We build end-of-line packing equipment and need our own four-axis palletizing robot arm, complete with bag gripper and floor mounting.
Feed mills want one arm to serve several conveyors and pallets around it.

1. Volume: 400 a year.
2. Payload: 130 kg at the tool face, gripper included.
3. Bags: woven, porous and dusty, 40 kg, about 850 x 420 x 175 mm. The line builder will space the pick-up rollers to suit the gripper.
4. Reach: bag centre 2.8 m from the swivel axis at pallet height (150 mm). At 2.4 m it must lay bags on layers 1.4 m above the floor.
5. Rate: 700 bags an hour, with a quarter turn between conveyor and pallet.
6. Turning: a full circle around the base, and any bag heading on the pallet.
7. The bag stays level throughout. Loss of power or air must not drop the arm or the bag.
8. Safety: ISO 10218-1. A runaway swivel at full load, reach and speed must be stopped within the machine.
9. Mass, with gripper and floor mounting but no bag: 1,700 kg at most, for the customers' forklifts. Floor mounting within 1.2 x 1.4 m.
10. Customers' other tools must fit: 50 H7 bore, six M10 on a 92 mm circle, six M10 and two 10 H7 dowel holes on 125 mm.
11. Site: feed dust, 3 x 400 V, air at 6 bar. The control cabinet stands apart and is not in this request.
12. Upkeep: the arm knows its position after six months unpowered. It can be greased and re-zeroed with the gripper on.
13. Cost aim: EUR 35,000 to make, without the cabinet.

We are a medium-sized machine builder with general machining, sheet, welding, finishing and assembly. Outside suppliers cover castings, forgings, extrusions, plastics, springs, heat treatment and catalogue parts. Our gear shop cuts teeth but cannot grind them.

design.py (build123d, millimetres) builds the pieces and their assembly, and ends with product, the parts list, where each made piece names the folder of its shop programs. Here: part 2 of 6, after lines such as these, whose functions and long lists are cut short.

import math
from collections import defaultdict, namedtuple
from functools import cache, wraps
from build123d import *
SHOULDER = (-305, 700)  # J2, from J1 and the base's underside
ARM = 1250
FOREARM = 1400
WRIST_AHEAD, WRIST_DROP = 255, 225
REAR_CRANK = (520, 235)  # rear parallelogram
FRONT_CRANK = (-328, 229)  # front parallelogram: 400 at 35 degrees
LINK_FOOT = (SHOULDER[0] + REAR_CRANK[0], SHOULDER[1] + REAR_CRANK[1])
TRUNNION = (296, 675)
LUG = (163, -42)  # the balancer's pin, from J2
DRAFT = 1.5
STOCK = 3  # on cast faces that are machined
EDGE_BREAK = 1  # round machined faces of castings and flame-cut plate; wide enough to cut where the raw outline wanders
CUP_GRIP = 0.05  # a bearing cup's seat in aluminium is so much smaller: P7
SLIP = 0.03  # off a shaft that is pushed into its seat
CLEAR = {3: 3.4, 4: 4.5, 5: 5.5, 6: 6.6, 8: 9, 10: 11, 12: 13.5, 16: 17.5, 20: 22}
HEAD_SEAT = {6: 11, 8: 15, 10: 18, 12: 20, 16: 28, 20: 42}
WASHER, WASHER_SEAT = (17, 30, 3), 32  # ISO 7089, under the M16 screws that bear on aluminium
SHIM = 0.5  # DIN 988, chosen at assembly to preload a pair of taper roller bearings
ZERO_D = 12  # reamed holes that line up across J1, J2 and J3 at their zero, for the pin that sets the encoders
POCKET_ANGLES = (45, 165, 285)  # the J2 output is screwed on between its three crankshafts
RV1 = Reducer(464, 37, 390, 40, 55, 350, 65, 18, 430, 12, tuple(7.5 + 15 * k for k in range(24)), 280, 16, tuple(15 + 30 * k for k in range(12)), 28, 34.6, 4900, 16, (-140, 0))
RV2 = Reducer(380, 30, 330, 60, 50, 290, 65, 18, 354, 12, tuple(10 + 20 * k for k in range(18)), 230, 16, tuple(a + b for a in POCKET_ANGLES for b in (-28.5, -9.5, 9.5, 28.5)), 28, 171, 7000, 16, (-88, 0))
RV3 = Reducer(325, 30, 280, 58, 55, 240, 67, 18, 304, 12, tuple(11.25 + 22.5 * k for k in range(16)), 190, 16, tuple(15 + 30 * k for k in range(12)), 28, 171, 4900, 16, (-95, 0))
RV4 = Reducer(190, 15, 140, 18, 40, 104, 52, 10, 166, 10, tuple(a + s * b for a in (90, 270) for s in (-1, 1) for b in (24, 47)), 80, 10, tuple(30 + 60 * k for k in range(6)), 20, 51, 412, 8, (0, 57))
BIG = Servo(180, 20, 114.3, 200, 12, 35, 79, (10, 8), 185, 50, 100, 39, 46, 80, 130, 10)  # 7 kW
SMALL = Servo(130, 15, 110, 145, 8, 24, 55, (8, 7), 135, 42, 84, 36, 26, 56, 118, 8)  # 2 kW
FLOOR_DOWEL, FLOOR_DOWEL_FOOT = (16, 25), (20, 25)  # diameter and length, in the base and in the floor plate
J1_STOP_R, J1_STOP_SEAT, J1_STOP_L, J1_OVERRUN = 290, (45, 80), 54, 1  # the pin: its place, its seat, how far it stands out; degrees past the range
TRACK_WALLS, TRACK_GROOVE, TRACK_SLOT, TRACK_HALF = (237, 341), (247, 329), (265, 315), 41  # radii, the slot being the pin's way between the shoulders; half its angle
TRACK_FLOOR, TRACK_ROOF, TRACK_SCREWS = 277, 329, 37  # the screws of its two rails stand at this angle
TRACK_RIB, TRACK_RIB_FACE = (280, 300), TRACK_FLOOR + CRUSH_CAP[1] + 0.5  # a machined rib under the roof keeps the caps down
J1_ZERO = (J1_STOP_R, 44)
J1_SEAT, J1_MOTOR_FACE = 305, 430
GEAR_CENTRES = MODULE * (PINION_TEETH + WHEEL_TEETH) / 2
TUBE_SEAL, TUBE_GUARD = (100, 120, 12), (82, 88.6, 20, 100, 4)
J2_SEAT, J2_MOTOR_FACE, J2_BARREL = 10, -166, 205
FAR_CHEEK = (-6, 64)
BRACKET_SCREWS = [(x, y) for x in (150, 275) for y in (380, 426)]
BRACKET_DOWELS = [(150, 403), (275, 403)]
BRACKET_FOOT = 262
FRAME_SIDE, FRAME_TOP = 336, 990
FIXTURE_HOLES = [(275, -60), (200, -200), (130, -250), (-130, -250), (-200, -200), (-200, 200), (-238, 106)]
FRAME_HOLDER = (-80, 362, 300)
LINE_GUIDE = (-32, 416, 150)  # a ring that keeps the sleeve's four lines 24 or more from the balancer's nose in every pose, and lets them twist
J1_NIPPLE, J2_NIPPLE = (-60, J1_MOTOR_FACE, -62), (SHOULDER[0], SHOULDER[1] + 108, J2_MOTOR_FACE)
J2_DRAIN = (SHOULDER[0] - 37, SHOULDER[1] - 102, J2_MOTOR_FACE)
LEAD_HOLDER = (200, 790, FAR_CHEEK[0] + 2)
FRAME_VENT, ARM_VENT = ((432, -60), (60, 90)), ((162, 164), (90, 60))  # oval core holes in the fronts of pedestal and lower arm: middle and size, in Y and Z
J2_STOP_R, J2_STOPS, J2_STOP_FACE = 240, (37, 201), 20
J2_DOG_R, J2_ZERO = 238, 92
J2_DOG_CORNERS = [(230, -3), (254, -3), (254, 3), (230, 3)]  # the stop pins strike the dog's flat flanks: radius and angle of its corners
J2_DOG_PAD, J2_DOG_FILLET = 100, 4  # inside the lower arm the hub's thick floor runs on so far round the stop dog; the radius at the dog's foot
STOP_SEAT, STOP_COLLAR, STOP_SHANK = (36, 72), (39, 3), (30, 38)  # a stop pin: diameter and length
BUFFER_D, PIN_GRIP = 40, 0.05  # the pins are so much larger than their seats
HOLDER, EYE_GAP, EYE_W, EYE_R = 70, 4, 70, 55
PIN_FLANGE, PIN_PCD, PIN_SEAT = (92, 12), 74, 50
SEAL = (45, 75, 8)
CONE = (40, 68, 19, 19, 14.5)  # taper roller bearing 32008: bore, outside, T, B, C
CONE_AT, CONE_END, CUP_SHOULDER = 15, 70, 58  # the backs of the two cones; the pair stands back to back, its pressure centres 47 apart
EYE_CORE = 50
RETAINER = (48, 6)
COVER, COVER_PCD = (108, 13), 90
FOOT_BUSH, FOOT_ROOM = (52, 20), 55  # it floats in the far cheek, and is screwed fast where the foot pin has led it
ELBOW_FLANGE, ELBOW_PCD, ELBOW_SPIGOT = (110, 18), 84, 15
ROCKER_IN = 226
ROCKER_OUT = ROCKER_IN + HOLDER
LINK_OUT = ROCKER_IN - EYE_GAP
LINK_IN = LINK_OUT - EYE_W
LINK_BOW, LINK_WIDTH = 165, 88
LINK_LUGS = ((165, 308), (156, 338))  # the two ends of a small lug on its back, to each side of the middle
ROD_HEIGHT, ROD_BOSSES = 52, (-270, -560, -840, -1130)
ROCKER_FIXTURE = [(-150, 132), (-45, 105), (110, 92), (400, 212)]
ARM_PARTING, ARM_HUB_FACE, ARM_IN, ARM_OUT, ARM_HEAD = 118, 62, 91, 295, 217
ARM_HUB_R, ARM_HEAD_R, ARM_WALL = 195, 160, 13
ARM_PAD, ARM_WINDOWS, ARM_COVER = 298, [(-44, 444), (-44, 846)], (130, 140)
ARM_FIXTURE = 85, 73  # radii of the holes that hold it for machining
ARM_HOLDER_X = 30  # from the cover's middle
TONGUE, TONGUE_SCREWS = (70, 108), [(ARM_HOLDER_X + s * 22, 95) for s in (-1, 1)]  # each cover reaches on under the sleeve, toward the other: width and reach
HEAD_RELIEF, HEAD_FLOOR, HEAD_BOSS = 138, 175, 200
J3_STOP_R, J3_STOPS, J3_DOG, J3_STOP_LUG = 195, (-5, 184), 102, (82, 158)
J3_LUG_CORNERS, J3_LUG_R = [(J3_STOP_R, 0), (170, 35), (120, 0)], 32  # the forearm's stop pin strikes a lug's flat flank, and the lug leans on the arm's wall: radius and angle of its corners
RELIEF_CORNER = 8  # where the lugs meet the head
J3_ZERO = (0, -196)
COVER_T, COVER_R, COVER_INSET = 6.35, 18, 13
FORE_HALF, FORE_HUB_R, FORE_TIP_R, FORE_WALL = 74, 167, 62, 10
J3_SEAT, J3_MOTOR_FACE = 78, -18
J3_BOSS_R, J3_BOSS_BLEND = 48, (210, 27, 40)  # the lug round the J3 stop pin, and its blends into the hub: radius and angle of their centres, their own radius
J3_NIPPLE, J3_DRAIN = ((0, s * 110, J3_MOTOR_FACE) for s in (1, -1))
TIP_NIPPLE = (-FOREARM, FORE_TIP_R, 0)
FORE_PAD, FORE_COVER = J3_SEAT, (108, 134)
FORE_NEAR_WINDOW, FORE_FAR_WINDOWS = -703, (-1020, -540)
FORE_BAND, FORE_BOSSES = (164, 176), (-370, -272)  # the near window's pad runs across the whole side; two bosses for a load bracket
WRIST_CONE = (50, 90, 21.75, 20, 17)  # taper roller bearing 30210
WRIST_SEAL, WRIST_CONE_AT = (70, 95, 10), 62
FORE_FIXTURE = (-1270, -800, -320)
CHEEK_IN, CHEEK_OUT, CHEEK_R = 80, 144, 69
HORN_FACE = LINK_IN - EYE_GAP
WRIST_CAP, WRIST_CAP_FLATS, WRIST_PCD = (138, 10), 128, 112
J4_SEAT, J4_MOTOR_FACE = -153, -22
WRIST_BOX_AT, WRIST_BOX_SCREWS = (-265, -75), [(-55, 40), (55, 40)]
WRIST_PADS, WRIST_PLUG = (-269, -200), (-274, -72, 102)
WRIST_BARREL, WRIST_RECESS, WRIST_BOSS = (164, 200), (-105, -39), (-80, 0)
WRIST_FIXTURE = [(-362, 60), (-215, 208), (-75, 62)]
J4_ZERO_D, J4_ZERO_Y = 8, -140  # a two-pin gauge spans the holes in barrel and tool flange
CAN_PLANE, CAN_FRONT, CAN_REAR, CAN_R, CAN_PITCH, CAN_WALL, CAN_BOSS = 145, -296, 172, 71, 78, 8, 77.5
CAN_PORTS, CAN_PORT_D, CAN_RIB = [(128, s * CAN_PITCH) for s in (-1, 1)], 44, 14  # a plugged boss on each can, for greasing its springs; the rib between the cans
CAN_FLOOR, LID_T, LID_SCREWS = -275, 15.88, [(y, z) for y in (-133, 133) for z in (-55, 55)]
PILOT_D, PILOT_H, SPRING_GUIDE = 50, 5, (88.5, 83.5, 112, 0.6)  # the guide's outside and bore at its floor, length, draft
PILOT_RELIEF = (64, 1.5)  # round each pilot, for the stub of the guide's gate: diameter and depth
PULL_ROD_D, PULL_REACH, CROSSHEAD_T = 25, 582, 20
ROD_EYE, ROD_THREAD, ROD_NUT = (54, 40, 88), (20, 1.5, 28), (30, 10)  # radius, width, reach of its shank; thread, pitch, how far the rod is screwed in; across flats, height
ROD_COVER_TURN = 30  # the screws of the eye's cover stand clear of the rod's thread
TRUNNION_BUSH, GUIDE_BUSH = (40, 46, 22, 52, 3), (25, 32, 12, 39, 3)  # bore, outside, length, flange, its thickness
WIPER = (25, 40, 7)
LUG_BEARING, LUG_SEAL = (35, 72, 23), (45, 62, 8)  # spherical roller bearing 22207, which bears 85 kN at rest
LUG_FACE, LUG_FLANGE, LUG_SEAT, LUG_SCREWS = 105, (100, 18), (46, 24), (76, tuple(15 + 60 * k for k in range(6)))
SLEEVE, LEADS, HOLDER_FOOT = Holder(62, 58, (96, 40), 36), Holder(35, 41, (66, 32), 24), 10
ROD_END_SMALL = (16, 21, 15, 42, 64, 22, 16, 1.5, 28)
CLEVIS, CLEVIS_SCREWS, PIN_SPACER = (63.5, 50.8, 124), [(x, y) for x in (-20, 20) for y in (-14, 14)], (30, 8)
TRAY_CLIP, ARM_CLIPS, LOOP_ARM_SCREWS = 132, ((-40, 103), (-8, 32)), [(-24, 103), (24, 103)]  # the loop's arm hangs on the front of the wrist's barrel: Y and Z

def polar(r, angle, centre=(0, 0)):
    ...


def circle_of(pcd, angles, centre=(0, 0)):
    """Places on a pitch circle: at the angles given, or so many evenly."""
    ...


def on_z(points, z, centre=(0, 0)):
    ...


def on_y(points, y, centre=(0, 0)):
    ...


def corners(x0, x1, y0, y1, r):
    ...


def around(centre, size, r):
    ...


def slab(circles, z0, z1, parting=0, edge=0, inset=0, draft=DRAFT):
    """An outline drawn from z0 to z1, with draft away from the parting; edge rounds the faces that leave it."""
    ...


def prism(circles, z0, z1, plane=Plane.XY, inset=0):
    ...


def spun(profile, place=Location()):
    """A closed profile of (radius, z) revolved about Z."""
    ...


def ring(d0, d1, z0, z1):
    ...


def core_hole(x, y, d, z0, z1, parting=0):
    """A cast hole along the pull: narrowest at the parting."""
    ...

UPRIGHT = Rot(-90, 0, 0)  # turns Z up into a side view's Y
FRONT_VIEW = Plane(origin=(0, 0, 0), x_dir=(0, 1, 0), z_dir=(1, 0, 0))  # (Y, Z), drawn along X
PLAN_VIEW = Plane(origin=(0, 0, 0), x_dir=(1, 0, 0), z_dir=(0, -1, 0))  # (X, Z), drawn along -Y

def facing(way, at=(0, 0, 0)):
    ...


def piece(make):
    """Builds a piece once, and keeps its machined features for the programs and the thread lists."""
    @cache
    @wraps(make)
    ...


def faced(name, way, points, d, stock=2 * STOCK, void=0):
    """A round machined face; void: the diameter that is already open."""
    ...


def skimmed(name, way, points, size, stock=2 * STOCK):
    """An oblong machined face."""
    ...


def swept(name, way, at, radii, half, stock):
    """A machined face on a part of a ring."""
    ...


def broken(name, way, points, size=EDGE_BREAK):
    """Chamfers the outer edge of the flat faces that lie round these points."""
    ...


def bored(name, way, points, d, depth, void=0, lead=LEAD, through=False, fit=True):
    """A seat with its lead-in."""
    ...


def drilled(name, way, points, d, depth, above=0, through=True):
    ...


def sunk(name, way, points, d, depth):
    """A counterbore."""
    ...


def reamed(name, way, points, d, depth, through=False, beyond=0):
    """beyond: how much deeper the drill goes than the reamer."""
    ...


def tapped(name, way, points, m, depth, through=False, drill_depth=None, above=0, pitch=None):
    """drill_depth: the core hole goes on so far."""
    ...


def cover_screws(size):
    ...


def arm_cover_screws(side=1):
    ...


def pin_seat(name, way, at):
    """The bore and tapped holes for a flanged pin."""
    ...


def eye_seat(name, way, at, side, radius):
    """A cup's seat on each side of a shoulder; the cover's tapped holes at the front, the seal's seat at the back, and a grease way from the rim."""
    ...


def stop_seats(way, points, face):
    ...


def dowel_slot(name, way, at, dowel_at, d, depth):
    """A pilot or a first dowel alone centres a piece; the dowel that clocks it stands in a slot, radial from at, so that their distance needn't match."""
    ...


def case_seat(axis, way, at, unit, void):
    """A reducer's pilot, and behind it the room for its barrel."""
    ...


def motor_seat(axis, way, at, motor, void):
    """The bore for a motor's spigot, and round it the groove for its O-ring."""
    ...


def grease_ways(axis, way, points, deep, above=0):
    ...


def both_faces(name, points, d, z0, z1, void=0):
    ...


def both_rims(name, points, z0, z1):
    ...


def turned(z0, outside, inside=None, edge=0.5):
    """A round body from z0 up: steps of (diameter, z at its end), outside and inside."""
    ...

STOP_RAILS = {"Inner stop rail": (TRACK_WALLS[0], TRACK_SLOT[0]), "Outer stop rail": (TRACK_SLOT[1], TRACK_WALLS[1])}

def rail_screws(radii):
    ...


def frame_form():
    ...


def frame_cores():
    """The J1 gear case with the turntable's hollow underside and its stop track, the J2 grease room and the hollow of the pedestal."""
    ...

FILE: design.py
@piece
def make_swivel_frame():
    stops = [polar(J2_STOP_R, a, SHOULDER) for a in J2_STOPS]
    motor = circle_of(BIG.pcd, (45, 135, 225, 315))
    with BuildPart() as frame:
        add(frame_form())
        add(frame_cores(), mode=Mode.SUBTRACT)
        faced("J1 case face", "-Y", [(0, J1_SEAT, 0)], RV1.flange_d + 8, 9, void=376)
        case_seat("J1", "-Y", (0, J1_SEAT, 0), RV1, void=376)
        faced("J2 case face", "+Z", [(*SHOULDER, J2_SEAT)], RV2.flange_d + 10, STOCK + 1, void=316)
        case_seat("J2", "+Z", (*SHOULDER, J2_SEAT), RV2, void=316)
        stop_seats("+Z", on_z(stops, J2_STOP_FACE), 64)
        for inner, outer in STOP_RAILS.values():
            swept("rail seat", "-Y", (0, TRACK_FLOOR, 0), (inner - 1, outer + 1), TRACK_HALF + 1, 7)
        swept("track rib", "-Y", (0, TRACK_RIB_FACE, 0), (TRACK_RIB[0] - 4, TRACK_RIB[1] + 4), TRACK_HALF - 3, STOCK + 1)
        faced("cheek bosses", "+Z", on_z([TRUNNION, LINK_FOOT], FAR_CHEEK[1]), 118, STOCK + 1, void=28)
        skimmed("bracket faces", "+Z", [(x, 411, ROCKER_IN) for x, y in BRACKET_DOWELS], (72, 96), STOCK + 1)
        skimmed("side pad", "+Z", [(0, 337, FRAME_SIDE)], (310, 80))
        faced("J2 motor face", "-Z", [(*SHOULDER, J2_MOTOR_FACE)], 268, STOCK + 1, void=100)
        motor_seat("J2", "-Z", (*SHOULDER, J2_MOTOR_FACE), BIG, void=100)
        faced("cheek bosses", "-Z", on_z([TRUNNION, LINK_FOOT], FAR_CHEEK[0]), 118, STOCK + 1, void=28)
        pin_seat("trunnion", "-Z", (*TRUNNION, FAR_CHEEK[0]))
        bored("foot bush room", "-Z", [(*LINK_FOOT, FAR_CHEEK[0])], FOOT_ROOM, HOLDER, void=FOOT_ROOM - 10, through=True, fit=False)
        tapped("foot bush screws", "-Z", on_z(circle_of(PIN_PCD, 6), FAR_CHEEK[0], LINK_FOOT), 8, 22)
        skimmed("lead holder seat", "-Z", [LEAD_HOLDER], (44, 76), STOCK)
        tapped("lead holder screws", "-Z", on_z([(0, s * LEADS.screws) for s in (-1, 1)], LEAD_HOLDER[2], LEAD_HOLDER), 6, 14)
        skimmed("J1 motor face", "+Y", [(0, J1_MOTOR_FACE, -GEAR_CENTRES - 6)], (186, 200), 10)
        faced("nipple seat", "+Y", [J1_NIPPLE], 22, 10)
        faced("seal face", "+Y", [(0, J1_MOTOR_FACE, 0)], 140, 10, void=108)
        motor_seat("J1", "+Y", (0, J1_MOTOR_FACE, -GEAR_CENTRES), BIG, void=102)
        bored("tube seal seat", "+Y", [(0, J1_MOTOR_FACE, 0)], TUBE_SEAL[1], TUBE_SEAL[2], void=108)
        skimmed("datum flat", "+Y", [(LINK_FOOT[0], FRAME_TOP, sum(FAR_CHEEK) / 2)], (80, 96), 8)
        skimmed("hose holder seat", "+Y", [FRAME_HOLDER], (110, 52), 8)
        skimmed("line guide seat", "+Y", [LINE_GUIDE], (58, 116), 8)
        broken("J2 motor face", "-Z", [(*SHOULDER, J2_MOTOR_FACE)])
        broken("side pad", "+Z", [(0, 337, FRAME_SIDE)])
        broken("stop faces", "+Z", on_z(stops, J2_STOP_FACE))
        broken("cheek bosses", "+Z", on_z([TRUNNION, LINK_FOOT], FAR_CHEEK[1]))
        broken("cheek bosses", "-Z", on_z([TRUNNION, LINK_FOOT], FAR_CHEEK[0]), EDGE_BREAK / 2)
        drilled("fixture holes", "+Y", on_y(FIXTURE_HOLES, 343), 9, 22, above=3)
        tapped("J1 case screws", "-Y", on_y(circle_of(RV1.case_pcd, RV1.case_angles), J1_SEAT), 12, 24)
        tapped("stop rail screws", "-Y", on_y([p for radii in STOP_RAILS.values() for p in rail_screws(radii)], TRACK_FLOOR), 6, 14)
        tapped("J1 motor screws", "+Y", on_y(motor, J1_MOTOR_FACE, (0, -GEAR_CENTRES)), 12, 24)
        tapped("hose holder screws", "+Y", [(FRAME_HOLDER[0] + s * SLEEVE.screws, *FRAME_HOLDER[1:]) for s in (-1, 1)], 6, 10)
        tapped("line guide screws", "+Y", [(*LINE_GUIDE[:2], LINE_GUIDE[2] + s * SLEEVE.screws) for s in (-1, 1)], 6, 10)
        grease_ways("J1", "+Y", [J1_NIPPLE], 40)
        reamed("J1 zero", "+Y", [(J1_ZERO[0], 348, -J1_ZERO[1])], ZERO_D, 24, through=True)
        reamed("J2 zero", "-Z", [(*polar(J2_DOG_R, J2_ZERO, SHOULDER), -24)], ZERO_D, J2_SEAT + 26, through=True)
        tapped("J2 case screws", "+Z", on_z(circle_of(RV2.case_pcd, RV2.case_angles), J2_SEAT, SHOULDER), 12, 25)
        tapped("bracket screws", "+Z", on_z(BRACKET_SCREWS, ROCKER_IN), 16, 30)
        reamed("bracket dowels", "+Z", on_z(BRACKET_DOWELS, ROCKER_IN), 12, 19)
        tapped("fork-lift bracket holes", "+Z", [(x, 337, FRAME_SIDE) for x in (-115, 115)], 16, 26)
        tapped("J2 motor screws", "-Z", on_z(motor, J2_MOTOR_FACE, SHOULDER), 12, 24)
        grease_ways("J2", "-Z", [J2_NIPPLE, J2_DRAIN], 52)
    return frame.part


BRACKET_OUTLINE = [(72, 385, 27), (276, 385, 27), (402, 540, -99), (*TRUNNION, 66), (296, 790, 50), (*LINK_FOOT, 62), (128, 745, -90)]
BRACKET_PARTING = 244


@cache
def bracket_form():
    with BuildPart() as form:
        add(slab(BRACKET_OUTLINE, ROCKER_IN + 5, BRACKET_FOOT - 3, BRACKET_PARTING, edge=6))
        add([slab(corners(x - 24, x + 24, 364, 448, 20), ROCKER_IN - STOCK, BRACKET_FOOT + STOCK, BRACKET_PARTING) for x, y in BRACKET_DOWELS])
        add([slab([(*centre, 57)], ROCKER_IN - STOCK, ROCKER_OUT + STOCK, BRACKET_PARTING, edge=2) for centre in (TRUNNION, LINK_FOOT)])
        add(slab([(*TRUNNION, 16), (305, 800, 14)], BRACKET_PARTING, ROCKER_OUT - 14, edge=6))  # ribs
        add(slab([(305, 800, 14), (*LINK_FOOT, 16)], BRACKET_PARTING, ROCKER_OUT - 16, edge=6))
        add(slab([(212, 420, 13), (*TRUNNION, 15)], BRACKET_PARTING, ROCKER_OUT - 16, edge=6))
        add([core_hole(*centre, PIN_SEAT - 10, 200, 320, BRACKET_PARTING) for centre in (TRUNNION, LINK_FOOT)], mode=Mode.SUBTRACT)
    return form.part


@piece
def make_link_bracket():
    with BuildPart() as bracket:
        add(bracket_form())
        both_faces("bosses", [TRUNNION, LINK_FOOT], 118, ROCKER_IN, ROCKER_OUT, void=38)
        skimmed("foot", "-Z", [(x, 404, ROCKER_IN) for x, y in BRACKET_DOWELS], (56, 96), STOCK + 1)
        skimmed("screw seats", "+Z", [(x, 404, BRACKET_FOOT) for x, y in BRACKET_DOWELS], (56, 96), STOCK + 1)
        both_rims("bosses", [TRUNNION, LINK_FOOT], ROCKER_IN, ROCKER_OUT)
        both_rims("feet", BRACKET_DOWELS, ROCKER_IN, BRACKET_FOOT)
        pin_seat("trunnion", "+Z", (*TRUNNION, ROCKER_OUT))
        pin_seat("foot pin", "+Z", (*LINK_FOOT, ROCKER_OUT))
        drilled("screws", "+Z", on_z(BRACKET_SCREWS, BRACKET_FOOT), CLEAR[16], BRACKET_FOOT - ROCKER_IN)
        first, second = BRACKET_DOWELS
        reamed("dowel", "+Z", [(*first, BRACKET_FOOT)], 12, BRACKET_FOOT - ROCKER_IN, through=True)
        dowel_slot("frame", "+Z", (*first, BRACKET_FOOT), (second[0] - first[0], second[1] - first[1]), 12, BRACKET_FOOT - ROCKER_IN)
    return bracket.part


CAN_SECTION = [(-CAN_PITCH, 0, CAN_R), (CAN_PITCH, 0, CAN_R)]
CAN_END = (2 * (CAN_PITCH + CAN_R) + 1.5, 2 * CAN_R + 4)
GUIDE_BUSH_X = CAN_FRONT + WIPER[2] + GUIDE_BUSH[4]


def pilot_relief():
    d, depth = PILOT_RELIEF
    return spun([(0, -depth), (d / 2 - depth, -depth), (d / 2, 0), (0, 0)])


@cache
def balancer_form():
    with BuildPart() as form:
        add(prism(CAN_SECTION, CAN_FRONT + 30, CAN_REAR - 30, FRONT_VIEW))
        add(slab(corners(CAN_FRONT - STOCK - 1, CAN_FRONT + 72, -CAN_END[0] / 2, CAN_END[0] / 2, 10), -CAN_R - 2, CAN_R + 2) & prism(corners(-CAN_PITCH - CAN_R - 1, CAN_PITCH + CAN_R + 1, -CAN_R - 1, CAN_R + 1, 62), CAN_FRONT - 10, 0, FRONT_VIEW))
        add(slab(corners(CAN_REAR - 34, CAN_REAR + STOCK + 2, -CAN_END[0] / 2, CAN_END[0] / 2, 10), -CAN_R - 2, CAN_R + 2, edge=6))
        add(slab([(0, 0, 40)], -CAN_BOSS - STOCK, CAN_BOSS + STOCK))
        add(slab(corners(CAN_FRONT + 14, CAN_REAR - 14, -CAN_RIB / 2, CAN_RIB / 2, 6), -CAN_R - 4, CAN_R + 4, edge=2))
        add([slab([(*at, CAN_PORT_D / 2)], CAN_R - CAN_WALL, CAN_BOSS - 1, edge=1) for at in CAN_PORTS])
    return form.part


@cache
def balancer_cores():
    """The room for the springs, with their pilots and the trunnion bosses left standing."""
    with BuildPart() as core:
        add(prism(CAN_SECTION, CAN_FLOOR, CAN_REAR + 20, FRONT_VIEW, inset=CAN_WALL))
        add([facing("+X", (CAN_FLOOR, s * CAN_PITCH, 0)) * pilot_relief() for s in (-1, 1)])
        add([prism([(s * CAN_PITCH, 0, PILOT_D / 2)], CAN_FLOOR - PILOT_RELIEF[1], CAN_FLOOR + PILOT_H, FRONT_VIEW) for s in (-1, 1)], mode=Mode.SUBTRACT)
        add([prism([(0, 0, 33)], *sorted((s * 45, s * CAN_R))) for s in (-1, 1)], mode=Mode.SUBTRACT)
        add(prism([(0, 0, GUIDE_BUSH[1] / 2 - 4)], CAN_FRONT - 20, CAN_FLOOR, FRONT_VIEW))
    return [core.part]


@piece
def make_balancer_housing():
    with BuildPart() as housing:
        add(balancer_form())
        add(balancer_cores(), mode=Mode.SUBTRACT)
        both_faces("trunnion bosses", [(0, 0)], 84, -CAN_BOSS, CAN_BOSS)
        bored("bush seat", "+Z", [(0, 0, CAN_BOSS)], TRUNNION_BUSH[1], TRUNNION_BUSH[2] + 1)
        bored("bush seat", "-Z", [(0, 0, -CAN_BOSS)], TRUNNION_BUSH[1], TRUNNION_BUSH[2] + 1)
        skimmed("lid face", "+X", [(CAN_REAR, 0, 0)], (CAN_END[0] + 14, CAN_END[1] + 14))
        faced("bush face", "-X", [(CAN_FRONT, 0, 0)], 60, void=22)
        bored("wiper seat", "-X", [(CAN_FRONT, 0, 0)], WIPER[1], GUIDE_BUSH_X - CAN_FRONT, void=22)
        bored("guide bush seat", "-X", [(GUIDE_BUSH_X, 0, 0)], GUIDE_BUSH[1], CAN_FLOOR - GUIDE_BUSH_X, void=22, through=True)
        tapped("lid screws", "+X", [(CAN_REAR, y, z) for y, z in LID_SCREWS], 10, 20)
        tapped("spring ports", "+Z", on_z(CAN_PORTS, CAN_BOSS - 1), 10, CAN_BOSS - 1 - CAN_R + CAN_WALL, through=True, pitch=1)
    return housing.part


CROSSHEAD_R, CROSSHEAD_WAIST = 59, 30  # its ends, and half the length of its waist: it runs 4 clear of the cans' raw wall and of their trunnion bosses
CROSSHEAD_OUTLINE = [(s * x, s * y, r) for s in (1, -1) for x, y, r in ((0, CAN_PITCH, CROSSHEAD_R), (-50, CROSSHEAD_WAIST, -10), (-50, -CROSSHEAD_WAIST, -10))]
CROSSHEAD_BOSS, CROSSHEAD_BOSS_D, CROSSHEAD_FILLET = 17, 30, 3  # the boss between the springs: height, diameter, radius at its foot


@cache
def crosshead_form():
    """Z points to the springs."""
    with BuildPart() as form:
        add(slab(CROSSHEAD_OUTLINE, -CROSSHEAD_T, 0, -CROSSHEAD_T / 2, edge=1.5))
        add([Pos(0, s * CAN_PITCH) * pilot_relief() for s in (-1, 1)], mode=Mode.SUBTRACT)
        add([slab([(0, s * CAN_PITCH, PILOT_D / 2)], -2, PILOT_H, -2, edge=1) for s in (-1, 1)])
        add(slab([(0, 0, CROSSHEAD_BOSS_D / 2)], -CROSSHEAD_T - STOCK, CROSSHEAD_BOSS + STOCK, -CROSSHEAD_T / 2))
        fillet(form.edges().filter_by_position(Axis.Z, -0.01, 0.01).sort_by_distance((0, 0, 0))[0], CROSSHEAD_FILLET)
    return form.part


@piece
def make_crosshead():
    with BuildPart() as head:
        add(crosshead_form())
        both_faces("boss", [(0, 0)], 44, -CROSSHEAD_T, CROSSHEAD_BOSS)
        tapped("pull rod", "+Z", [(0, 0, CROSSHEAD_BOSS)], 20, CROSSHEAD_T + CROSSHEAD_BOSS, through=True)
    return head.part


@cache
def rod_end_form():
    r, width, reach = ROD_EYE
    with BuildPart() as form:
        add(slab([(0, 0, r + 1)], -width / 2 - STOCK, width / 2 + STOCK, edge=2))
        add(slab([(0, 0, r - 6), (72, -43, -25), (reach, -15, STOCK), (reach, 15, STOCK), (72, 43, -25)], 2 - width / 2, width / 2 - 2, edge=2))
        add(core_hole(0, 0, LUG_SEAL[1] - 10, -width, width), mode=Mode.SUBTRACT)
    return form.part


@piece
def make_balancer_rod_end():
    """The eye that carries the balancer's bearing; its shank lies along +X, and its seal looks to the lug."""
    (r, width, reach), (m, pitch, deep) = ROD_EYE, ROD_THREAD
    with BuildPart() as end:
        add(rod_end_form())
        both_faces("eye", [(0, 0)], 2 * r + 3, -width / 2, width / 2, void=LUG_SEAL[1] - 12)
        faced("nut face", "+X", [(reach, 0, 0)], 56)
        bored("bearing seat", "+Z", [(0, 0, width / 2)], LUG_BEARING[1], (width + LUG_BEARING[2]) / 2, void=LUG_SEAL[1] - 12)
        bored("seal seat", "-Z", [(0, 0, -width / 2)], LUG_SEAL[1], (width - LUG_BEARING[2]) / 2, void=LUG_SEAL[1] - 12, through=True)
        tapped("cover screws", "+Z", on_z(circle_of(COVER_PCD, range(ROD_COVER_TURN, 360, 60)), width / 2), 6, 16)
        tapped("pull rod", "+X", [(reach, 0, 0)], m, deep + 4, pitch=pitch)
    return end.part


ARM_SIDE = [(0, 0, ARM_HUB_R), (*LUG, 62), (152, 42, 58), (226, 330, -160), (326, 890, -260), (104, 1135, 58), (0, ARM, ARM_HEAD_R), (-114, 1100, 60)]
ARM_FRONT = [(-300, ARM_HUB_FACE + 20, 20), (190, ARM_HUB_FACE + 500, 500), (480, ARM_IN - 500, -500), (1500, ARM_IN + 20, 20), (1500, ARM_HEAD - 20, 20),
             (1205, ARM_HEAD + 70, -70), (1040, ARM_OUT - 80, 80), (230, ARM_OUT - 900, 900), (-300, 150, 20)]
ROCKER_ROOM = [(4, 1160, 45), (102, 900, 45), (300, 900, 45), (300, 1190, 45)]
ARM_TONGUES, TONGUE_PAD = [(x + ARM_HOLDER_X, y + s * (TONGUE[1] - 24)) for (x, y), s in zip(ARM_WINDOWS, (1, -1))], (TONGUE[0] + 10, 58)
ARM_HUB_FLOOR = [(0, 0, 200), (*polar(J2_DOG_R, J2_ZERO), J2_DOG_PAD)]
PULL_ROD_ROOM = [(58, -20, -48), (78, -200, 28), (300, -200, 28), (300, 115, 28), (165, 95, 28)]


def rounded_between(side, front, parting, near, far):
    """The body that two views leave, with its long edges rounded."""
    body = (side & front).solid()
    walls = [f for f in body.faces() if abs(abs(f.normal_at().Z) - math.sin(math.radians(DRAFT))) < 0.002]
    rims = [e for f in walls for e in f.edges() if sum(any(e.is_same(k) for k in g.edges()) for g in walls) == 1 and e.length > 1e-3]
    body = body.fillet(near, [e for e in rims if e.center().Z > parting])
    return body.fillet(far, [e for e in body.edges() if any(e.is_same(k) for k in rims if k.center().Z < parting)])


def pocket_sector(angle):
    return [(*polar(111, angle - 26), 40), (0, 0, 150), (*polar(111, angle + 26), 40), (0, 0, -70)]


def arm_pad(centre, side):
    """Under a cover and its tongue, which points to side."""
    body = around((0, 0), (ARM_COVER[0] + 14, ARM_COVER[1] + 14), COVER_R + 7)
    tongue = around((ARM_HOLDER_X, TONGUE[1] - 24), TONGUE_PAD, 14)
    row = [*body[:2], *tongue[2:], (tongue[3][0] - 22, ARM_COVER[1] / 2 + 15, -8), body[3]]
    return [(centre[0] + x, centre[1] + side * y, r) for x, y, r in row[::side]]


@cache
def lower_arm_form():
    floor = ARM_PARTING + STOCK
    with BuildPart() as form:
        add(rounded_between(slab(ARM_SIDE, 40, 320, ARM_PARTING), prism(ARM_FRONT, -300, 300, FRONT_VIEW), ARM_PARTING, 30, 20))
        add(slab(ROCKER_ROOM, ARM_HEAD + 1, 320, 320, edge=16, draft=8), mode=Mode.SUBTRACT)
        add([slab(arm_pad(centre, side), 240, ARM_PAD + STOCK, edge=2) for centre, side in zip(ARM_WINDOWS, (1, -1))])
        add([slab(pocket_sector(a), floor, 320, floor, draft=-DRAFT, inset=3) for a in POCKET_ANGLES], mode=Mode.SUBTRACT)
        add(slab(PULL_ROD_ROOM, floor - 1, 320, floor - 1, draft=-DRAFT), mode=Mode.SUBTRACT)
        add(core_hole(0, 0, RV2.out_d - 10, 40, J2_SEAT + RV2.face - STOCK, ARM_PARTING), mode=Mode.SUBTRACT)
        add(core_hole(0, ARM, 236, HEAD_FLOOR + STOCK, 320), mode=Mode.SUBTRACT)
        add(slab([(0, ARM, 62)], HEAD_FLOOR, HEAD_BOSS + STOCK))
        add(slab([(*polar(r, J2_ZERO + lean), 22) for r, lean in J2_DOG_CORNERS], J2_STOP_FACE + 4, ARM_PARTING, ARM_PARTING, edge=4))  # J2 stop dog
        fillet(form.edges(Select.NEW), J2_DOG_FILLET)
        for angle, s in zip(J3_STOPS, (-1, 1)):  # J3 stop lugs
            add(slab([(*polar(r, angle + s * lean, (0, ARM)), J3_LUG_R) for r, lean in J3_LUG_CORNERS[::s]], *J3_STOP_LUG, ARM_PARTING, edge=4))
    return form.part


@cache
def lower_arm_cores():
    """The hollow of box and hub, held by the windows and the hub's middle, and the relief for the J3 reducer."""
    with BuildPart() as hollow:
        add(rounded_between(slab(ARM_SIDE, 40, 320, ARM_PARTING, inset=ARM_WALL), prism(ARM_FRONT, -300, 300, FRONT_VIEW, inset=ARM_WALL), ARM_PARTING, 17, 7))
        add([prism(pocket_sector(a), 0, 330, inset=-ARM_WALL) for a in POCKET_ANGLES], mode=Mode.SUBTRACT)
        add([prism(PULL_ROD_ROOM, 0, 330, inset=-ARM_WALL - 4), prism(ROCKER_ROOM, ARM_HEAD - ARM_WALL, 330, inset=-ARM_WALL), prism(ARM_HUB_FLOOR, 0, 94)], mode=Mode.SUBTRACT)
        add(spun([(0, 0), (188, 0), (188, HEAD_RELIEF + ARM_WALL), (152, HEAD_RELIEF + ARM_WALL + 4), (152, 330), (0, 330)], Pos(0, ARM)), mode=Mode.SUBTRACT)
        add(slab([(0, 0, 48)], 30, 100, ARM_PARTING))
        add(prism(around(*ARM_VENT, 29), -210, -170, FRONT_VIEW))
        add([slab(around(centre, (ARM_COVER[0] - 44, ARM_COVER[1] - 44), 16), 260, ARM_PAD + 35, edge=2) for centre in ARM_WINDOWS])
    with BuildPart() as relief:
        add(slab([(0, ARM, 169)], 60, HEAD_RELIEF, ARM_PARTING, edge=RELIEF_CORNER))
    return [hollow.part.solids().sort_by(SortBy.VOLUME)[-1], relief.part]


@piece
def make_lower_arm():
    j2_face, j3_face = J2_SEAT + RV2.face, J3_SEAT + RV3.face
    j2_screws, j3_screws = circle_of(RV2.out_pcd, RV2.out_angles), circle_of(RV3.out_pcd, RV3.out_angles, (0, ARM))
    with BuildPart() as arm:
        add(lower_arm_form())
        add(lower_arm_cores(), mode=Mode.SUBTRACT)
        bored("J2 output seat", "-Z", [(0, 0, ARM_HUB_FACE)], RV2.out_d, j2_face - ARM_HUB_FACE, void=90, lead=2)
        bored("J3 output seat", "-Z", [(0, ARM, HEAD_RELIEF)], RV3.out_d, j3_face - HEAD_RELIEF, lead=2)
        dowel_slot("J2", "-Z", (0, 0, j2_face), RV2.dowel_at, RV2.dowel_d, ARM_PARTING + STOCK - j2_face)
        dowel_slot("J3", "-Z", (0, ARM, j3_face), RV3.dowel_at, RV3.dowel_d, HEAD_FLOOR + STOCK - j3_face)
        faced("J2 screw seats", "+Z", on_z(j2_screws, ARM_PARTING), WASHER_SEAT, STOCK + 1)
        faced("J3 screw seats", "+Z", on_z(j3_screws, HEAD_FLOOR), WASHER_SEAT, STOCK + 1)
        faced("lug", "+Z", [(*LUG, LUG_FACE)], LUG_FLANGE[0] + 2, ARM_PARTING + STOCK + 1 - LUG_FACE)
        bored("balancer pin seat", "+Z", [(*LUG, LUG_FACE)], LUG_SEAT[0], LUG_SEAT[1] + 1)
        faced("elbow boss", "+Z", [(0, ARM, HEAD_BOSS)], 128, STOCK + 1)
        bored("elbow pin seat", "+Z", [(0, ARM, HEAD_BOSS)], PIN_SEAT, ELBOW_SPIGOT + 1)
        skimmed("window pads", "+Z", on_z(ARM_WINDOWS, ARM_PAD), (ARM_COVER[0] + 20, ARM_COVER[1] + 20), STOCK + 1)
        skimmed("tongue pads", "+Z", on_z(ARM_TONGUES, ARM_PAD), tuple(size + 10 for size in TONGUE_PAD), STOCK + 1)
        broken("window pads", "+Z", on_z(ARM_WINDOWS, ARM_PAD))
        broken("elbow boss", "+Z", [(0, ARM, HEAD_BOSS)])
        drilled("fixture holes", "+Z", on_z(circle_of(2 * ARM_FIXTURE[0], POCKET_ANGLES), ARM_PARTING + STOCK), 9, ARM_PARTING + 2 * STOCK - j2_face)
        drilled("fixture holes", "+Z", on_z(circle_of(2 * ARM_FIXTURE[1], 2, (0, ARM)), HEAD_FLOOR + STOCK), 9, HEAD_FLOOR + STOCK - HEAD_RELIEF)
        drilled("J2 output screws", "-Z", on_z(j2_screws, j2_face), CLEAR[16], ARM_PARTING - j2_face)
        drilled("J3 output screws", "-Z", on_z(j3_screws, j3_face), CLEAR[16], HEAD_FLOOR - j3_face)
        drilled("far fixture holes", "-Z", [(x + s * 25, y, ARM_IN) for x, y in ARM_WINDOWS for s in (-1, 1)], 9, ARM_WALL, above=1)
        reamed("J2 zero", "-Z", [(*polar(J2_DOG_R, J2_ZERO), J2_STOP_FACE + 4)], ZERO_D, 16)
        reamed("J3 zero", "-Z", on_z([J3_ZERO], ARM_IN, (0, ARM)), ZERO_D, ARM_WALL, through=True)
        tapped("balancer pin screws", "+Z", on_z(circle_of(*LUG_SCREWS), LUG_FACE, LUG), 10, 21, drill_depth=24)
        tapped("elbow pin screws", "+Z", on_z(circle_of(ELBOW_PCD, 6), HEAD_BOSS, (0, ARM)), 8, 20)
        tapped("cover screws", "+Z", [p for centre, s in zip(ARM_WINDOWS, (1, -1)) for p in on_z(arm_cover_screws(s), ARM_PAD, centre)], 6, ARM_PAD - ARM_OUT + ARM_WALL, through=True)
    return arm.part

FORE_BLENDS = [(*polar(J3_BOSS_BLEND[0], J3_DOG + s * J3_BOSS_BLEND[1]), -J3_BOSS_BLEND[2]) for s in (-1, 1)]
FORE_HUB = [(0, 0, FORE_HUB_R + 1), FORE_BLENDS[0], (*polar(J3_STOP_R, J3_DOG), J3_BOSS_R), FORE_BLENDS[1]]  # with the lug for the J3 stop
FORE_SIDE = [(0, 0, FORE_HUB_R - 2), (-260, 324, -200), (-FOREARM, 0, FORE_TIP_R - 3), (-260, -324, -200)]
FORE_PLAN = [(-1500, 20 - FORE_HALF, 20), (-340, 300 - FORE_HALF, 300), (-120, -42 - 300, -300), (220, -22, 20), (220, FORE_HALF - 20, 20), (-1500, FORE_HALF - 20, 20)]
FORE_WINDOWS = [(FORE_NEAR_WINDOW, 1), *[(x, -1) for x in FORE_FAR_WINDOWS]]
FORE_PADS = {1: FORE_BAND, -1: (FORE_COVER[0] + 30, FORE_COVER[1] + 10)}


@cache
def forearm_form():
    with BuildPart() as form:
        add(rounded_between(slab(FORE_SIDE, -90, 90), prism(FORE_PLAN, -200, 200, PLAN_VIEW), 0, 20, 20))
        add(slab(FORE_HUB, -8, J3_SEAT + STOCK, edge=2))
        add(slab([(-FOREARM, 0, FORE_TIP_R)], -FORE_HALF - STOCK, FORE_HALF + STOCK, edge=2))
        add([slab(around((x, 0), FORE_PADS[s], 8 if s > 0 else COVER_R), *sorted((0, s * (FORE_PAD + STOCK))), edge=2) for x, s in FORE_WINDOWS])
        add([slab([(x, 0, 17)], FORE_HALF - FORE_WALL, FORE_PAD, edge=2) for x in FORE_BOSSES])
        add(slab([(*J3_ZERO, 15), (0, -160, 18)], -6, J3_SEAT - 2, edge=2))
        add(core_hole(0, 0, 256, -60, J3_MOTOR_FACE - STOCK), mode=Mode.SUBTRACT)
        add(core_hole(0, 0, RV3.barrel_d - 10, J3_SEAT - RV3.back - 2, 100), mode=Mode.SUBTRACT)
        add(core_hole(0, 0, 104, -30, 30), mode=Mode.SUBTRACT)
        add(core_hole(-FOREARM, 0, 76, -90, 90), mode=Mode.SUBTRACT)
    return form.part


@cache
def forearm_cores():
    """The hollow of the beam, held by its three windows, and the hole through the stop lug, by which its pin is driven out."""
    with BuildPart() as hollow:
        add(slab([(-1290, 0, 54), (-260, -324, -210), (0, 0, 154), (-260, 324, -210)], FORE_WALL - FORE_HALF, FORE_HALF - FORE_WALL, edge=12)
            & prism(FORE_PLAN, -200, 200, PLAN_VIEW, inset=FORE_WALL - 0.5))
        add(spun([(0, -90), (158, -90), (158, 24), (167, 34), (167, 90), (0, 90)]), mode=Mode.SUBTRACT)
        add([slab(around((x, 0), (FORE_COVER[0] - 44, FORE_COVER[1] - 44), 16), *sorted((s * 40, s * (FORE_PAD + 35))), edge=2) for x, s in FORE_WINDOWS])
    return [hollow.part, core_hole(*polar(J3_STOP_R, J3_DOG), STOP_SEAT[0] - 10, -30, J3_SEAT + 25)]


@piece
def make_forearm():
    with BuildPart() as arm:
        add(forearm_form())
        add(forearm_cores(), mode=Mode.SUBTRACT)
        faced("J3 case face", "+Z", [(0, 0, J3_SEAT)], 2 * FORE_HUB_R + 6, STOCK + 1, void=268)
        case_seat("J3", "+Z", (0, 0, J3_SEAT), RV3, void=268)
        stop_seats("+Z", [(*polar(J3_STOP_R, J3_DOG), J3_SEAT)], 180)
        broken("J3 case face", "+Z", [(0, 0, J3_SEAT)])
        faced("J3 motor face", "-Z", [(0, 0, J3_MOTOR_FACE)], 250, STOCK + 1, void=102)
        motor_seat("J3", "-Z", (0, 0, J3_MOTOR_FACE), BIG, void=102)
        both_faces("tip", [(-FOREARM, 0)], 2 * FORE_TIP_R + 4, -FORE_HALF - 0.5, FORE_HALF + 0.5, void=74)
        for way, s in (("+Z", 1), ("-Z", -1)):
            sealed = FORE_HALF - WRIST_SEAL[2]
            bored("wrist seal seat", way, [(-FOREARM, 0, s * (FORE_HALF + 0.5))], WRIST_SEAL[1], WRIST_SEAL[2] + 0.5, void=74)
            bored("wrist bearing seat", way, [(-FOREARM, 0, s * sealed)], WRIST_CONE[1] - CUP_GRIP, sealed - WRIST_CONE_AT + WRIST_CONE[2], void=74)
            windows = [(x, 0) for x, side in FORE_WINDOWS if side == s]
            skimmed("window pads", way, on_z(windows, s * FORE_PAD), tuple(size + 10 for size in FORE_PADS[s]), STOCK + 1)
            broken("window pads", way, on_z(windows, s * FORE_PAD))
            tapped("cover screws", way, [p for centre in windows for p in on_z(cover_screws(FORE_COVER), s * FORE_PAD, centre)], 6, FORE_PAD - FORE_HALF + FORE_WALL, through=True)
        tapped("J3 case screws", "+Z", on_z(circle_of(RV3.case_pcd, RV3.case_angles), J3_SEAT), 12, 30)
        reamed("J3 zero", "-Z", [(*J3_ZERO, -6)], ZERO_D, J3_SEAT + 4, through=True)
        for way, s in (("+Z", 1), ("-Z", -1)):
            drilled("fixture holes", way, [(x, 0, s * FORE_HALF) for x in FORE_FIXTURE], 9, FORE_WALL + 2, above=1)
        tapped("J3 motor screws", "-Z", on_z(circle_of(BIG.pcd, (45, 135, 225, 315)), J3_MOTOR_FACE), 12, 18)
        grease_ways("J3", "-Z", [J3_NIPPLE, J3_DRAIN], 38)
        grease_ways("wrist pivot", "+Y", [TIP_NIPPLE], 28, above=1)
        tapped("load bracket holes", "+Z", [(x, 0, FORE_PAD) for x in FORE_BOSSES], 10, FORE_PAD - FORE_HALF + FORE_WALL, through=True, above=1)
    return arm.part


ROCKER_OUTLINE = [(0, 0, 60), (470, -22, -200), (*REAR_CRANK, 54), (70, 760, -596), (*FRONT_CRANK, 54)]
ROCKER_PARTING = ROCKER_IN + HOLDER / 2
LINK_PARTING = LINK_IN + EYE_W / 2
EYES = {"elbow": ("+Z", (0, 0, ROCKER_OUT), "-Y", 62), "foot": ("-Z", (0, 0, LINK_IN), "+X", EYE_R + 1), "rear": ("-Z", (0, ARM, LINK_IN), "+X", EYE_R + 1),
        "front": ("-Z", (0, 0, LINK_IN), "+Y", EYE_R + 1), "horn": ("+Z", (-FOREARM, 0, LINK_OUT), "+Y", EYE_R + 1)}  # the cover's side and place, the nipple's side and radius


def ribbed(circles, parting, half, web, rim):
    """An I-section: a slab with a drafted hollow in each face."""
    floors = [(parting + web / 2, parting + half + 1), (parting - half - 1, parting - web / 2)]
    return slab(circles, parting - half, parting + half, parting, edge=3).cut(*[slab(circles, z0, z1, parting + 99 * (z0 + z1 - 2 * parting), edge=4, inset=rim, draft=3) for z0, z1 in floors])


@cache
def rocker_form():
    with BuildPart() as form:
        add(ribbed(ROCKER_OUTLINE, ROCKER_PARTING, 28, 16, 12))
        add([slab([(*centre, r)], ROCKER_IN - STOCK, ROCKER_OUT + STOCK, ROCKER_PARTING, edge=2) for centre, r in (((0, 0), 62), (REAR_CRANK, 56), (FRONT_CRANK, 56))])
        add(slab([(420, 250, 11), (444, 260, 11)], ROCKER_PARTING - 18, ROCKER_PARTING + 18, ROCKER_PARTING, edge=3))  # lug on the rear arm
        add(slab([(0, 0, 9), (30, 156, 9)], ROCKER_PARTING - 24, ROCKER_PARTING + 24, ROCKER_PARTING, edge=3))
        add([core_hole(*centre, d, 200, 320, ROCKER_PARTING) for centre, d in (((0, 0), EYE_CORE), (REAR_CRANK, PIN_SEAT - 10), (FRONT_CRANK, PIN_SEAT - 10))], mode=Mode.SUBTRACT)
    return form.part


@piece
def make_rocker():
    with BuildPart() as rocker:
        add(rocker_form())
        both_faces("bosses", [(0, 0), REAR_CRANK, FRONT_CRANK], 128, ROCKER_IN, ROCKER_OUT, void=38)
        both_rims("bosses", [(0, 0), REAR_CRANK, FRONT_CRANK], ROCKER_IN, ROCKER_OUT)
        eye_seat("elbow", *EYES["elbow"])
        drilled("fixture holes", "+Z", on_z(ROCKER_FIXTURE, ROCKER_PARTING + 8), 9, 16)
        pin_seat("rear pin", "+Z", (*REAR_CRANK, ROCKER_OUT))
        pin_seat("front pin", "+Z", (*FRONT_CRANK, ROCKER_OUT))
    return rocker.part


def eyes(centres):
    add([slab([(*centre, EYE_R + 1)], LINK_IN - STOCK, LINK_OUT + STOCK, LINK_PARTING, edge=2) for centre in centres])
    add([core_hole(*centre, EYE_CORE, LINK_IN - 10, LINK_OUT + 10, LINK_PARTING) for centre in centres], mode=Mode.SUBTRACT)


LINK_PADS = [(62, 150), (LINK_BOW, ARM / 2), (62, ARM - 150)]


@cache
def link_form():
    bow = 1100
    with BuildPart() as form:
        add(ribbed([(0, 0, 39), (LINK_BOW + LINK_WIDTH / 2 - bow, ARM / 2, bow), (0, ARM, 39), (LINK_BOW - LINK_WIDTH / 2 - bow, ARM / 2, -bow)], LINK_PARTING, 29, 18, 12))
        add([slab([(x, y - 36, 24), (x, y + 36, 24)] if x > 100 else [(x, y, 35)], LINK_PARTING - 27, LINK_PARTING + 27, LINK_PARTING, edge=3) for x, y in LINK_PADS])
        add([slab([(x, ARM / 2 + s * y, 11) for x, y in LINK_LUGS], LINK_PARTING - 18, LINK_PARTING + 18, LINK_PARTING, edge=3) for s in (-1, 1)])
        eyes([(0, 0), (0, ARM)])
    return form.part


@piece
def make_rear_link():
    with BuildPart() as link:
        add(link_form())
        both_faces("eyes", [(0, 0), (0, ARM)], 2 * EYE_R + 6, LINK_IN, LINK_OUT, void=50)
        both_rims("eyes", [(0, 0), (0, ARM)], LINK_IN, LINK_OUT)
        eye_seat("lower eye", *EYES["foot"])
        eye_seat("upper eye", *EYES["rear"])
        tapped("lifting holes", "+Z", on_z([LINK_PADS[0], LINK_PADS[2], (LINK_BOW, ARM / 2 - 36), (LINK_BOW, ARM / 2 + 36)], LINK_PARTING + 27), 10, 54, through=True, above=1)
    return link.part


@cache
def rod_form():
    neck = ROD_HEIGHT / 2 + 300
    with BuildPart() as form:
        add(ribbed([(0, 0, 46), (-150, neck, -300), (150 - FOREARM, neck, -300), (-FOREARM, 0, 46), (150 - FOREARM, -neck, -300), (-150, -neck, -300)], LINK_PARTING, 26, 16, 10))
        add([slab([(x, 0, 21)], LINK_PARTING - 24, LINK_PARTING + 24, LINK_PARTING, edge=3) for x in ROD_BOSSES])
        eyes([(0, 0), (-FOREARM, 0)])
    return form.part


@piece
def make_upper_rod():
    with BuildPart() as rod:
        add(rod_form())
        both_faces("eyes", [(0, 0), (-FOREARM, 0)], 2 * EYE_R + 6, LINK_IN, LINK_OUT, void=50)
        both_rims("eyes", [(0, 0), (-FOREARM, 0)], LINK_IN, LINK_OUT)
        eye_seat("rear eye", *EYES["front"])
        eye_seat("front eye", *EYES["horn"])
        tapped("clip holes", "+Z", [(x, 0, LINK_PARTING + 24) for x in ROD_BOSSES], 10, 48, through=True, above=1)
    return rod.part


HORN_OUTLINE = [(0, 0, CHEEK_R - 1), (14, 132, -62), (-236, 150, 70), (*FRONT_CRANK, 54), (-352, -30, 20), (-203, -70, -20), (-163, -106, 20)]
HORN_HOLLOW = [(-45, 0, 14), (-232, 150, 50), (-330, 165, 24), (-332, 8, 20)]  # in its back
CHEEK_OUTLINE = [(0, 0, CHEEK_R - 1), (-175, -12, 24), (-163, -106, 20)]
WRIST_PIN_ANGLES = [6 + 60 * k for k in range(6)]


@cache
def wrist_form():
    """As it leaves pattern and core together: the room between the cheeks is cored."""
    side, axis = CHEEK_OUT - 2, -WRIST_AHEAD
    with BuildPart() as form:
        add(slab(HORN_OUTLINE, 98, side, edge=8))
        add(slab(HORN_HOLLOW, 90, 122, edge=6), mode=Mode.SUBTRACT)
        add(slab(CHEEK_OUTLINE, -side, -108, edge=8))
        add(slab(corners(-374, -150, -52, J4_MOTOR_FACE + 7, 14), -side - 4, side - 4, edge=4))  # deck
        add(slab(corners(-186, -152, -128, -30, 16), 4 - side, side - 4, edge=4))  # cross wall
        add(slab(corners(-345, -165, J4_SEAT - 5, -40, 8), -110, 110) & prism(around((axis, 0), WRIST_BARREL, 55), 30, 170, PLAN_VIEW))  # J4 barrel
        add([slab([(0, 0, CHEEK_R + 1)], *sorted((s * (CHEEK_IN - STOCK), s * (CHEEK_OUT + STOCK))), edge=2) for s in (-1, 1)])
        add([slab([(40, 0, 32), (86, 0, 16)], *sorted((s * 112, s * 134)), edge=3) for s in (-1, 1)])  # transport lugs
        add(slab([(*FRONT_CRANK, 56)], HORN_FACE - HOLDER - STOCK, HORN_FACE + STOCK, edge=2))
        add([slab([(x, -30, 11), (x, -10, 11)], side - 10, side + 4, edge=2) for x in WRIST_PADS])
        add(slab(corners(WRIST_PLUG[0] - 17, WRIST_PLUG[0] + 17, WRIST_PLUG[1] - 17, -40, 6), 60, WRIST_PLUG[2] + STOCK, edge=2))
        add(slab([(*WRIST_BOSS, 13)], side - 10, side + 3, edge=1))
        add(spun(ring(0, 100, -170, 0), Pos(axis, 0) * UPRIGHT), mode=Mode.SUBTRACT)
        add([core_hole(0, 0, 58, -160, 160), core_hole(*FRONT_CRANK, PIN_SEAT - 12, 60, 160)], mode=Mode.SUBTRACT)
    return form.part


@piece
def make_wrist_housing():
    axis = -WRIST_AHEAD
    with BuildPart() as wrist:
        add(wrist_form())
        both_faces("cheeks", [(0, 0)], 2 * CHEEK_R + 6, -CHEEK_OUT, CHEEK_OUT, void=60)
        both_faces("horn", [FRONT_CRANK], 116, HORN_FACE - HOLDER, HORN_FACE, void=38)
        broken("cheeks", "-Z", [(0, 0, -CHEEK_OUT)])
        both_rims("horn", [FRONT_CRANK], HORN_FACE - HOLDER, HORN_FACE)
        for way, s in (("+Z", 1), ("-Z", -1)):
            bored("wrist pin seat", way, [(0, 0, s * CHEEK_OUT)], WRIST_SEAL[0], CHEEK_OUT - CHEEK_IN + STOCK, void=60, through=True)
            tapped("wrist pin screws", way, on_z(circle_of(WRIST_PCD, WRIST_PIN_ANGLES), s * CHEEK_OUT), 8, 24)
            drilled("transport hole", way, [(86, 0, s * 134)], 14, 22, above=1)
        pin_seat("horn pin", "-Z", (*FRONT_CRANK, HORN_FACE - HOLDER))
        faced("J4 case face", "-Y", [(axis, J4_SEAT, 0)], 226, 7, void=98)
        bored("J4 case seat", "-Y", [(axis, J4_SEAT, 0)], RV4.barrel_d, RV4.back + 1, void=98)
        tapped("J4 case screws", "-Y", on_y(circle_of(RV4.case_pcd, RV4.case_angles), J4_SEAT, (axis, 0)), 10, 25)
        skimmed("J4 motor face", "+Y", [(axis, J4_MOTOR_FACE, 0)], (140, 136), 8)
        motor_seat("J4", "+Y", (axis, J4_MOTOR_FACE, 0), SMALL, void=98)
        tapped("J4 motor screws", "+Y", on_y(circle_of(SMALL.pcd, (45, 135, 225, 315)), J4_MOTOR_FACE, (axis, 0)), 8, 19)
        skimmed("box face", "-Z", [(WRIST_BOX_AT[0] + 3, -34, -CHEEK_OUT)], (236, 50), STOCK)
        tapped("box screws", "-Z", on_z(WRIST_BOX_SCREWS, -CHEEK_OUT, WRIST_BOX_AT), 6, 14)
        tapped("bracket holes", "+Z", on_z(WRIST_BAR_SCREWS, CHEEK_OUT + 2), 6, 14, above=1)
        skimmed("recess", "+Z", [(*WRIST_RECESS, CHEEK_OUT - 4)], (46, 44), STOCK)
        drilled("transport lock holes", "+Z", [(-95, -32, CHEEK_OUT - 4)], 12, 8, through=False)
        drilled("transport lock holes", "+Z", [(*WRIST_BOSS, CHEEK_OUT + 1)], 12, 10, through=False)
        drilled("fixture holes", "+Z", on_z(WRIST_FIXTURE, CHEEK_OUT - 2), 9, CHEEK_OUT - 100)
        reamed("J4 zero", "+Z", [(axis, J4_ZERO_Y, WRIST_BARREL[1] / 2)], J4_ZERO_D, 12)
        tapped("loop arm screws", "-X", [(axis - WRIST_BARREL[0] / 2, z - WRIST_DROP, -y) for y, z in LOOP_ARM_SCREWS], 6, 16)
        faced("grease boss", "+Z", [WRIST_PLUG], 24, STOCK + 1)
        grease_ways("J4", "+Z", [WRIST_PLUG], 60)
    return wrist.part


# ================================================================ Turned pieces
def pin_flange(z):
    drilled("flange screws", "-Z", on_z(circle_of(PIN_PCD, 6), z - PIN_FLANGE[1]), CLEAR[8], PIN_FLANGE[1])


PIN_HEAD = [(PIN_FLANGE[0], -HOLDER), (PIN_SEAT - SLIP, 0)]
FOOT_SPAN = ROCKER_IN - FAR_CHEEK[0] + PIN_FLANGE[1] + 2


@piece
def make_link_pin(end=CONE_END):
    with BuildPart() as pin:
        turned(-HOLDER - PIN_FLANGE[1], [*PIN_HEAD, (SEAL[0], CONE_AT), (CONE[0] - 0.01, end - SHIM)], edge=0.8)
        tapped("retainer screw", "+Z", [(0, 0, end - SHIM)], 10, 24)
        pin_flange(-HOLDER)
    return pin.part


def make_foot_pin():
    """Runs on, in its sleeve, through the bush in the frame's far cheek."""
    return make_link_pin(FOOT_SPAN)


@piece
def make_elbow_pin():
    seat = HEAD_BOSS - ROCKER_IN + EYE_GAP
    top = seat + ELBOW_FLANGE[1]
    with BuildPart() as pin:
        turned(seat - ELBOW_SPIGOT, [(PIN_SEAT - SLIP, seat), (ELBOW_FLANGE[0], top), (SEAL[0], CONE_AT), (CONE[0] - 0.01, CONE_END - SHIM)], edge=0.8)
        tapped("retainer screw", "+Z", [(0, 0, CONE_END - SHIM)], 10, 24)
        drilled("flange screws", "+Z", on_z(circle_of(ELBOW_PCD, 6), top), CLEAR[8], ELBOW_FLANGE[1])
        sunk("screw heads", "+Z", on_z(circle_of(ELBOW_PCD, 6), top), HEAD_SEAT[8], 8)
    return pin.part


TRUNNION_JOURNAL = (TRUNNION_BUSH[0] - 0.06, TRUNNION_BUSH[2] + 2)


@piece
def make_trunnion(stock=0):
    """Grease goes through it to its tip, and leaves through the bush; stock: left on seat and journal for grinding."""
    head = -HOLDER - PIN_FLANGE[1]
    with BuildPart() as pin:
        turned(head, [PIN_HEAD[0], *[(d + stock, z) for d, z in (PIN_HEAD[1], TRUNNION_JOURNAL)]], edge=0.8)
        pin_flange(-HOLDER)
        grease_ways("trunnion", "-Z", [(0, 0, head)], 70)
        drilled("grease outlet", "+Z", [(0, 0, TRUNNION_JOURNAL[1])], 5, 36)
    return pin.part


@piece
def make_foot_bush():
    """z = 0 is the cheek's outer face; its screw holes are 1 mm wider than usual."""
    with BuildPart() as bush:
        turned(-PIN_FLANGE[1], [(PIN_FLANGE[0], 0), FOOT_BUSH], [(SEAL[0] + SLIP, FOOT_BUSH[1])], edge=0.8)
        drilled("flange screws", "-Z", on_z(circle_of(PIN_PCD, 6), -PIN_FLANGE[1]), CLEAR[8] + 1, PIN_FLANGE[1])
    return bush.part


@piece
def make_stop_pin(seat=STOP_SEAT, collar=STOP_COLLAR, shank=STOP_SHANK):
    """Pressed into its seat up to the collar."""
    with BuildPart() as pin:
        turned(-seat[1], [(seat[0] + PIN_GRIP, 0), collar, shank], edge=1)
    return pin.part


def make_swivel_stop_pin():
    return make_stop_pin(J1_STOP_SEAT, (J1_STOP_SEAT[0] + 6, STOP_COLLAR[1]), (J1_STOP_SEAT[0], J1_STOP_L))


@piece
def make_floor_dowel():
    """Its foot is pressed into the floor plate, and the base slips over the rest."""
    (d, length), (foot_d, foot) = FLOOR_DOWEL, FLOOR_DOWEL_FOOT
    with BuildPart() as dowel:
        turned(0, [(foot_d + PIN_GRIP, foot), (d - 2 * SLIP, foot + length)], edge=1)
    return dowel.part


@piece
def make_wrist_pin():
    """Cap and stub in one; z = 0 is the cheek's outer face."""
    shoulder = WRIST_CONE_AT + SHIM - CHEEK_OUT
    with BuildPart() as pin:
        turned(shoulder - WRIST_CONE[3] + 1, [(WRIST_CONE[0] - 0.01, shoulder), (WRIST_SEAL[0] - SLIP, 0), WRIST_CAP], edge=0.8)
        skimmed("flats", "+Z", [(0, s * (WRIST_CAP_FLATS / 2 + 12), -0.5) for s in (-1, 1)], (80, 24), WRIST_CAP[1] + 0.5)
        drilled("cap screws", "+Z", on_z(circle_of(WRIST_PCD, WRIST_PIN_ANGLES), WRIST_CAP[1]), CLEAR[8], WRIST_CAP[1])
        tapped("jacking holes", "+Z", on_z(circle_of(WRIST_PCD, [a - 21 for a in WRIST_PIN_ANGLES]), WRIST_CAP[1]), 6, WRIST_CAP[1], through=True)
    return pin.part


@piece
def make_eye_cover(seal=False):
    """z = 0 is the eye's face."""
    inside = [(SEAL[0] + 5, COVER[1] - SEAL[2]), (SEAL[1], COVER[1])] if seal else [(60, COVER[1] - 4), (0, COVER[1])]
    with BuildPart() as cover:
        turned(-3, [(CONE[1] - CUP_GRIP - 2 * SLIP, 0), COVER], inside)
        drilled("cover screws", "+Z", on_z(circle_of(COVER_PCD, 6), COVER[1]), CLEAR[6], COVER[1])
    return cover.part


def make_seal_cover():
    """The eye cover through which the foot pin runs."""
    return make_eye_cover(True)


@piece
def make_rod_end_cover():
    """Holds the bearing's outer ring in the rod end. Grease from its nipple crosses the rollers and leaves under the seal's lip; z = 0 is the eye's face."""
    ceiling = 6
    with BuildPart() as cover:
        turned((LUG_BEARING[2] - ROD_EYE[1]) / 2, [(LUG_BEARING[1] - 2 * SLIP, 0), COVER], [(62, ceiling), (0, COVER[1])])
        drilled("cover screws", "+Z", on_z(circle_of(COVER_PCD, 6), COVER[1]), CLEAR[6], COVER[1])
        tapped("grease nipple", "+Z", [(0, 0, COVER[1])], 10, COVER[1] - ceiling, through=True, pitch=1)
    return cover.part


@piece
def make_ring(outside, bore, length):
    with BuildPart() as collar:
        turned(0, [(outside, length)], [(bore, length)], edge=0.3)
    return collar.part


def make_retainer():
    return make_ring(RETAINER[0], CLEAR[10], RETAINER[1])


def make_foot_sleeve():
    return make_ring(SEAL[0], CONE[0] + SLIP, FOOT_SPAN - CONE_END)


def make_pin_spacer():
    return make_ring(PIN_SPACER[0], ROD_END_SMALL[0] + 0.5, PIN_SPACER[1])


@piece
def make_balancer_pin():
    """Centred in the lug and screwed to it; z = 0 is the back of its flange."""
    shoulder = CAN_PLANE - LUG_BEARING[2] / 2 - LUG_FACE
    top, fixing = shoulder + LUG_BEARING[2] - 0.5, on_z(circle_of(*LUG_SCREWS), LUG_FLANGE[1])
    with BuildPart() as pin:
        turned(-LUG_SEAT[1], [(LUG_SEAT[0] - SLIP, 0), LUG_FLANGE, (LUG_SEAL[0], shoulder), (LUG_BEARING[0] - 0.01, top)], edge=0.8)
        tapped("retainer screw", "+Z", [(0, 0, top)], 10, 24)
        drilled("flange screws", "+Z", fixing, CLEAR[10], LUG_FLANGE[1])
        sunk("screw heads", "+Z", fixing, HEAD_SEAT[10], 11)
    return pin.part


PULL_ROD_START, PULL_ROD_NECK = ROD_EYE[2] - ROD_THREAD[2], ROD_EYE[2] + ROD_NUT[1] + 6  # the rod's tip and the end of its thread, from the middle of its eye
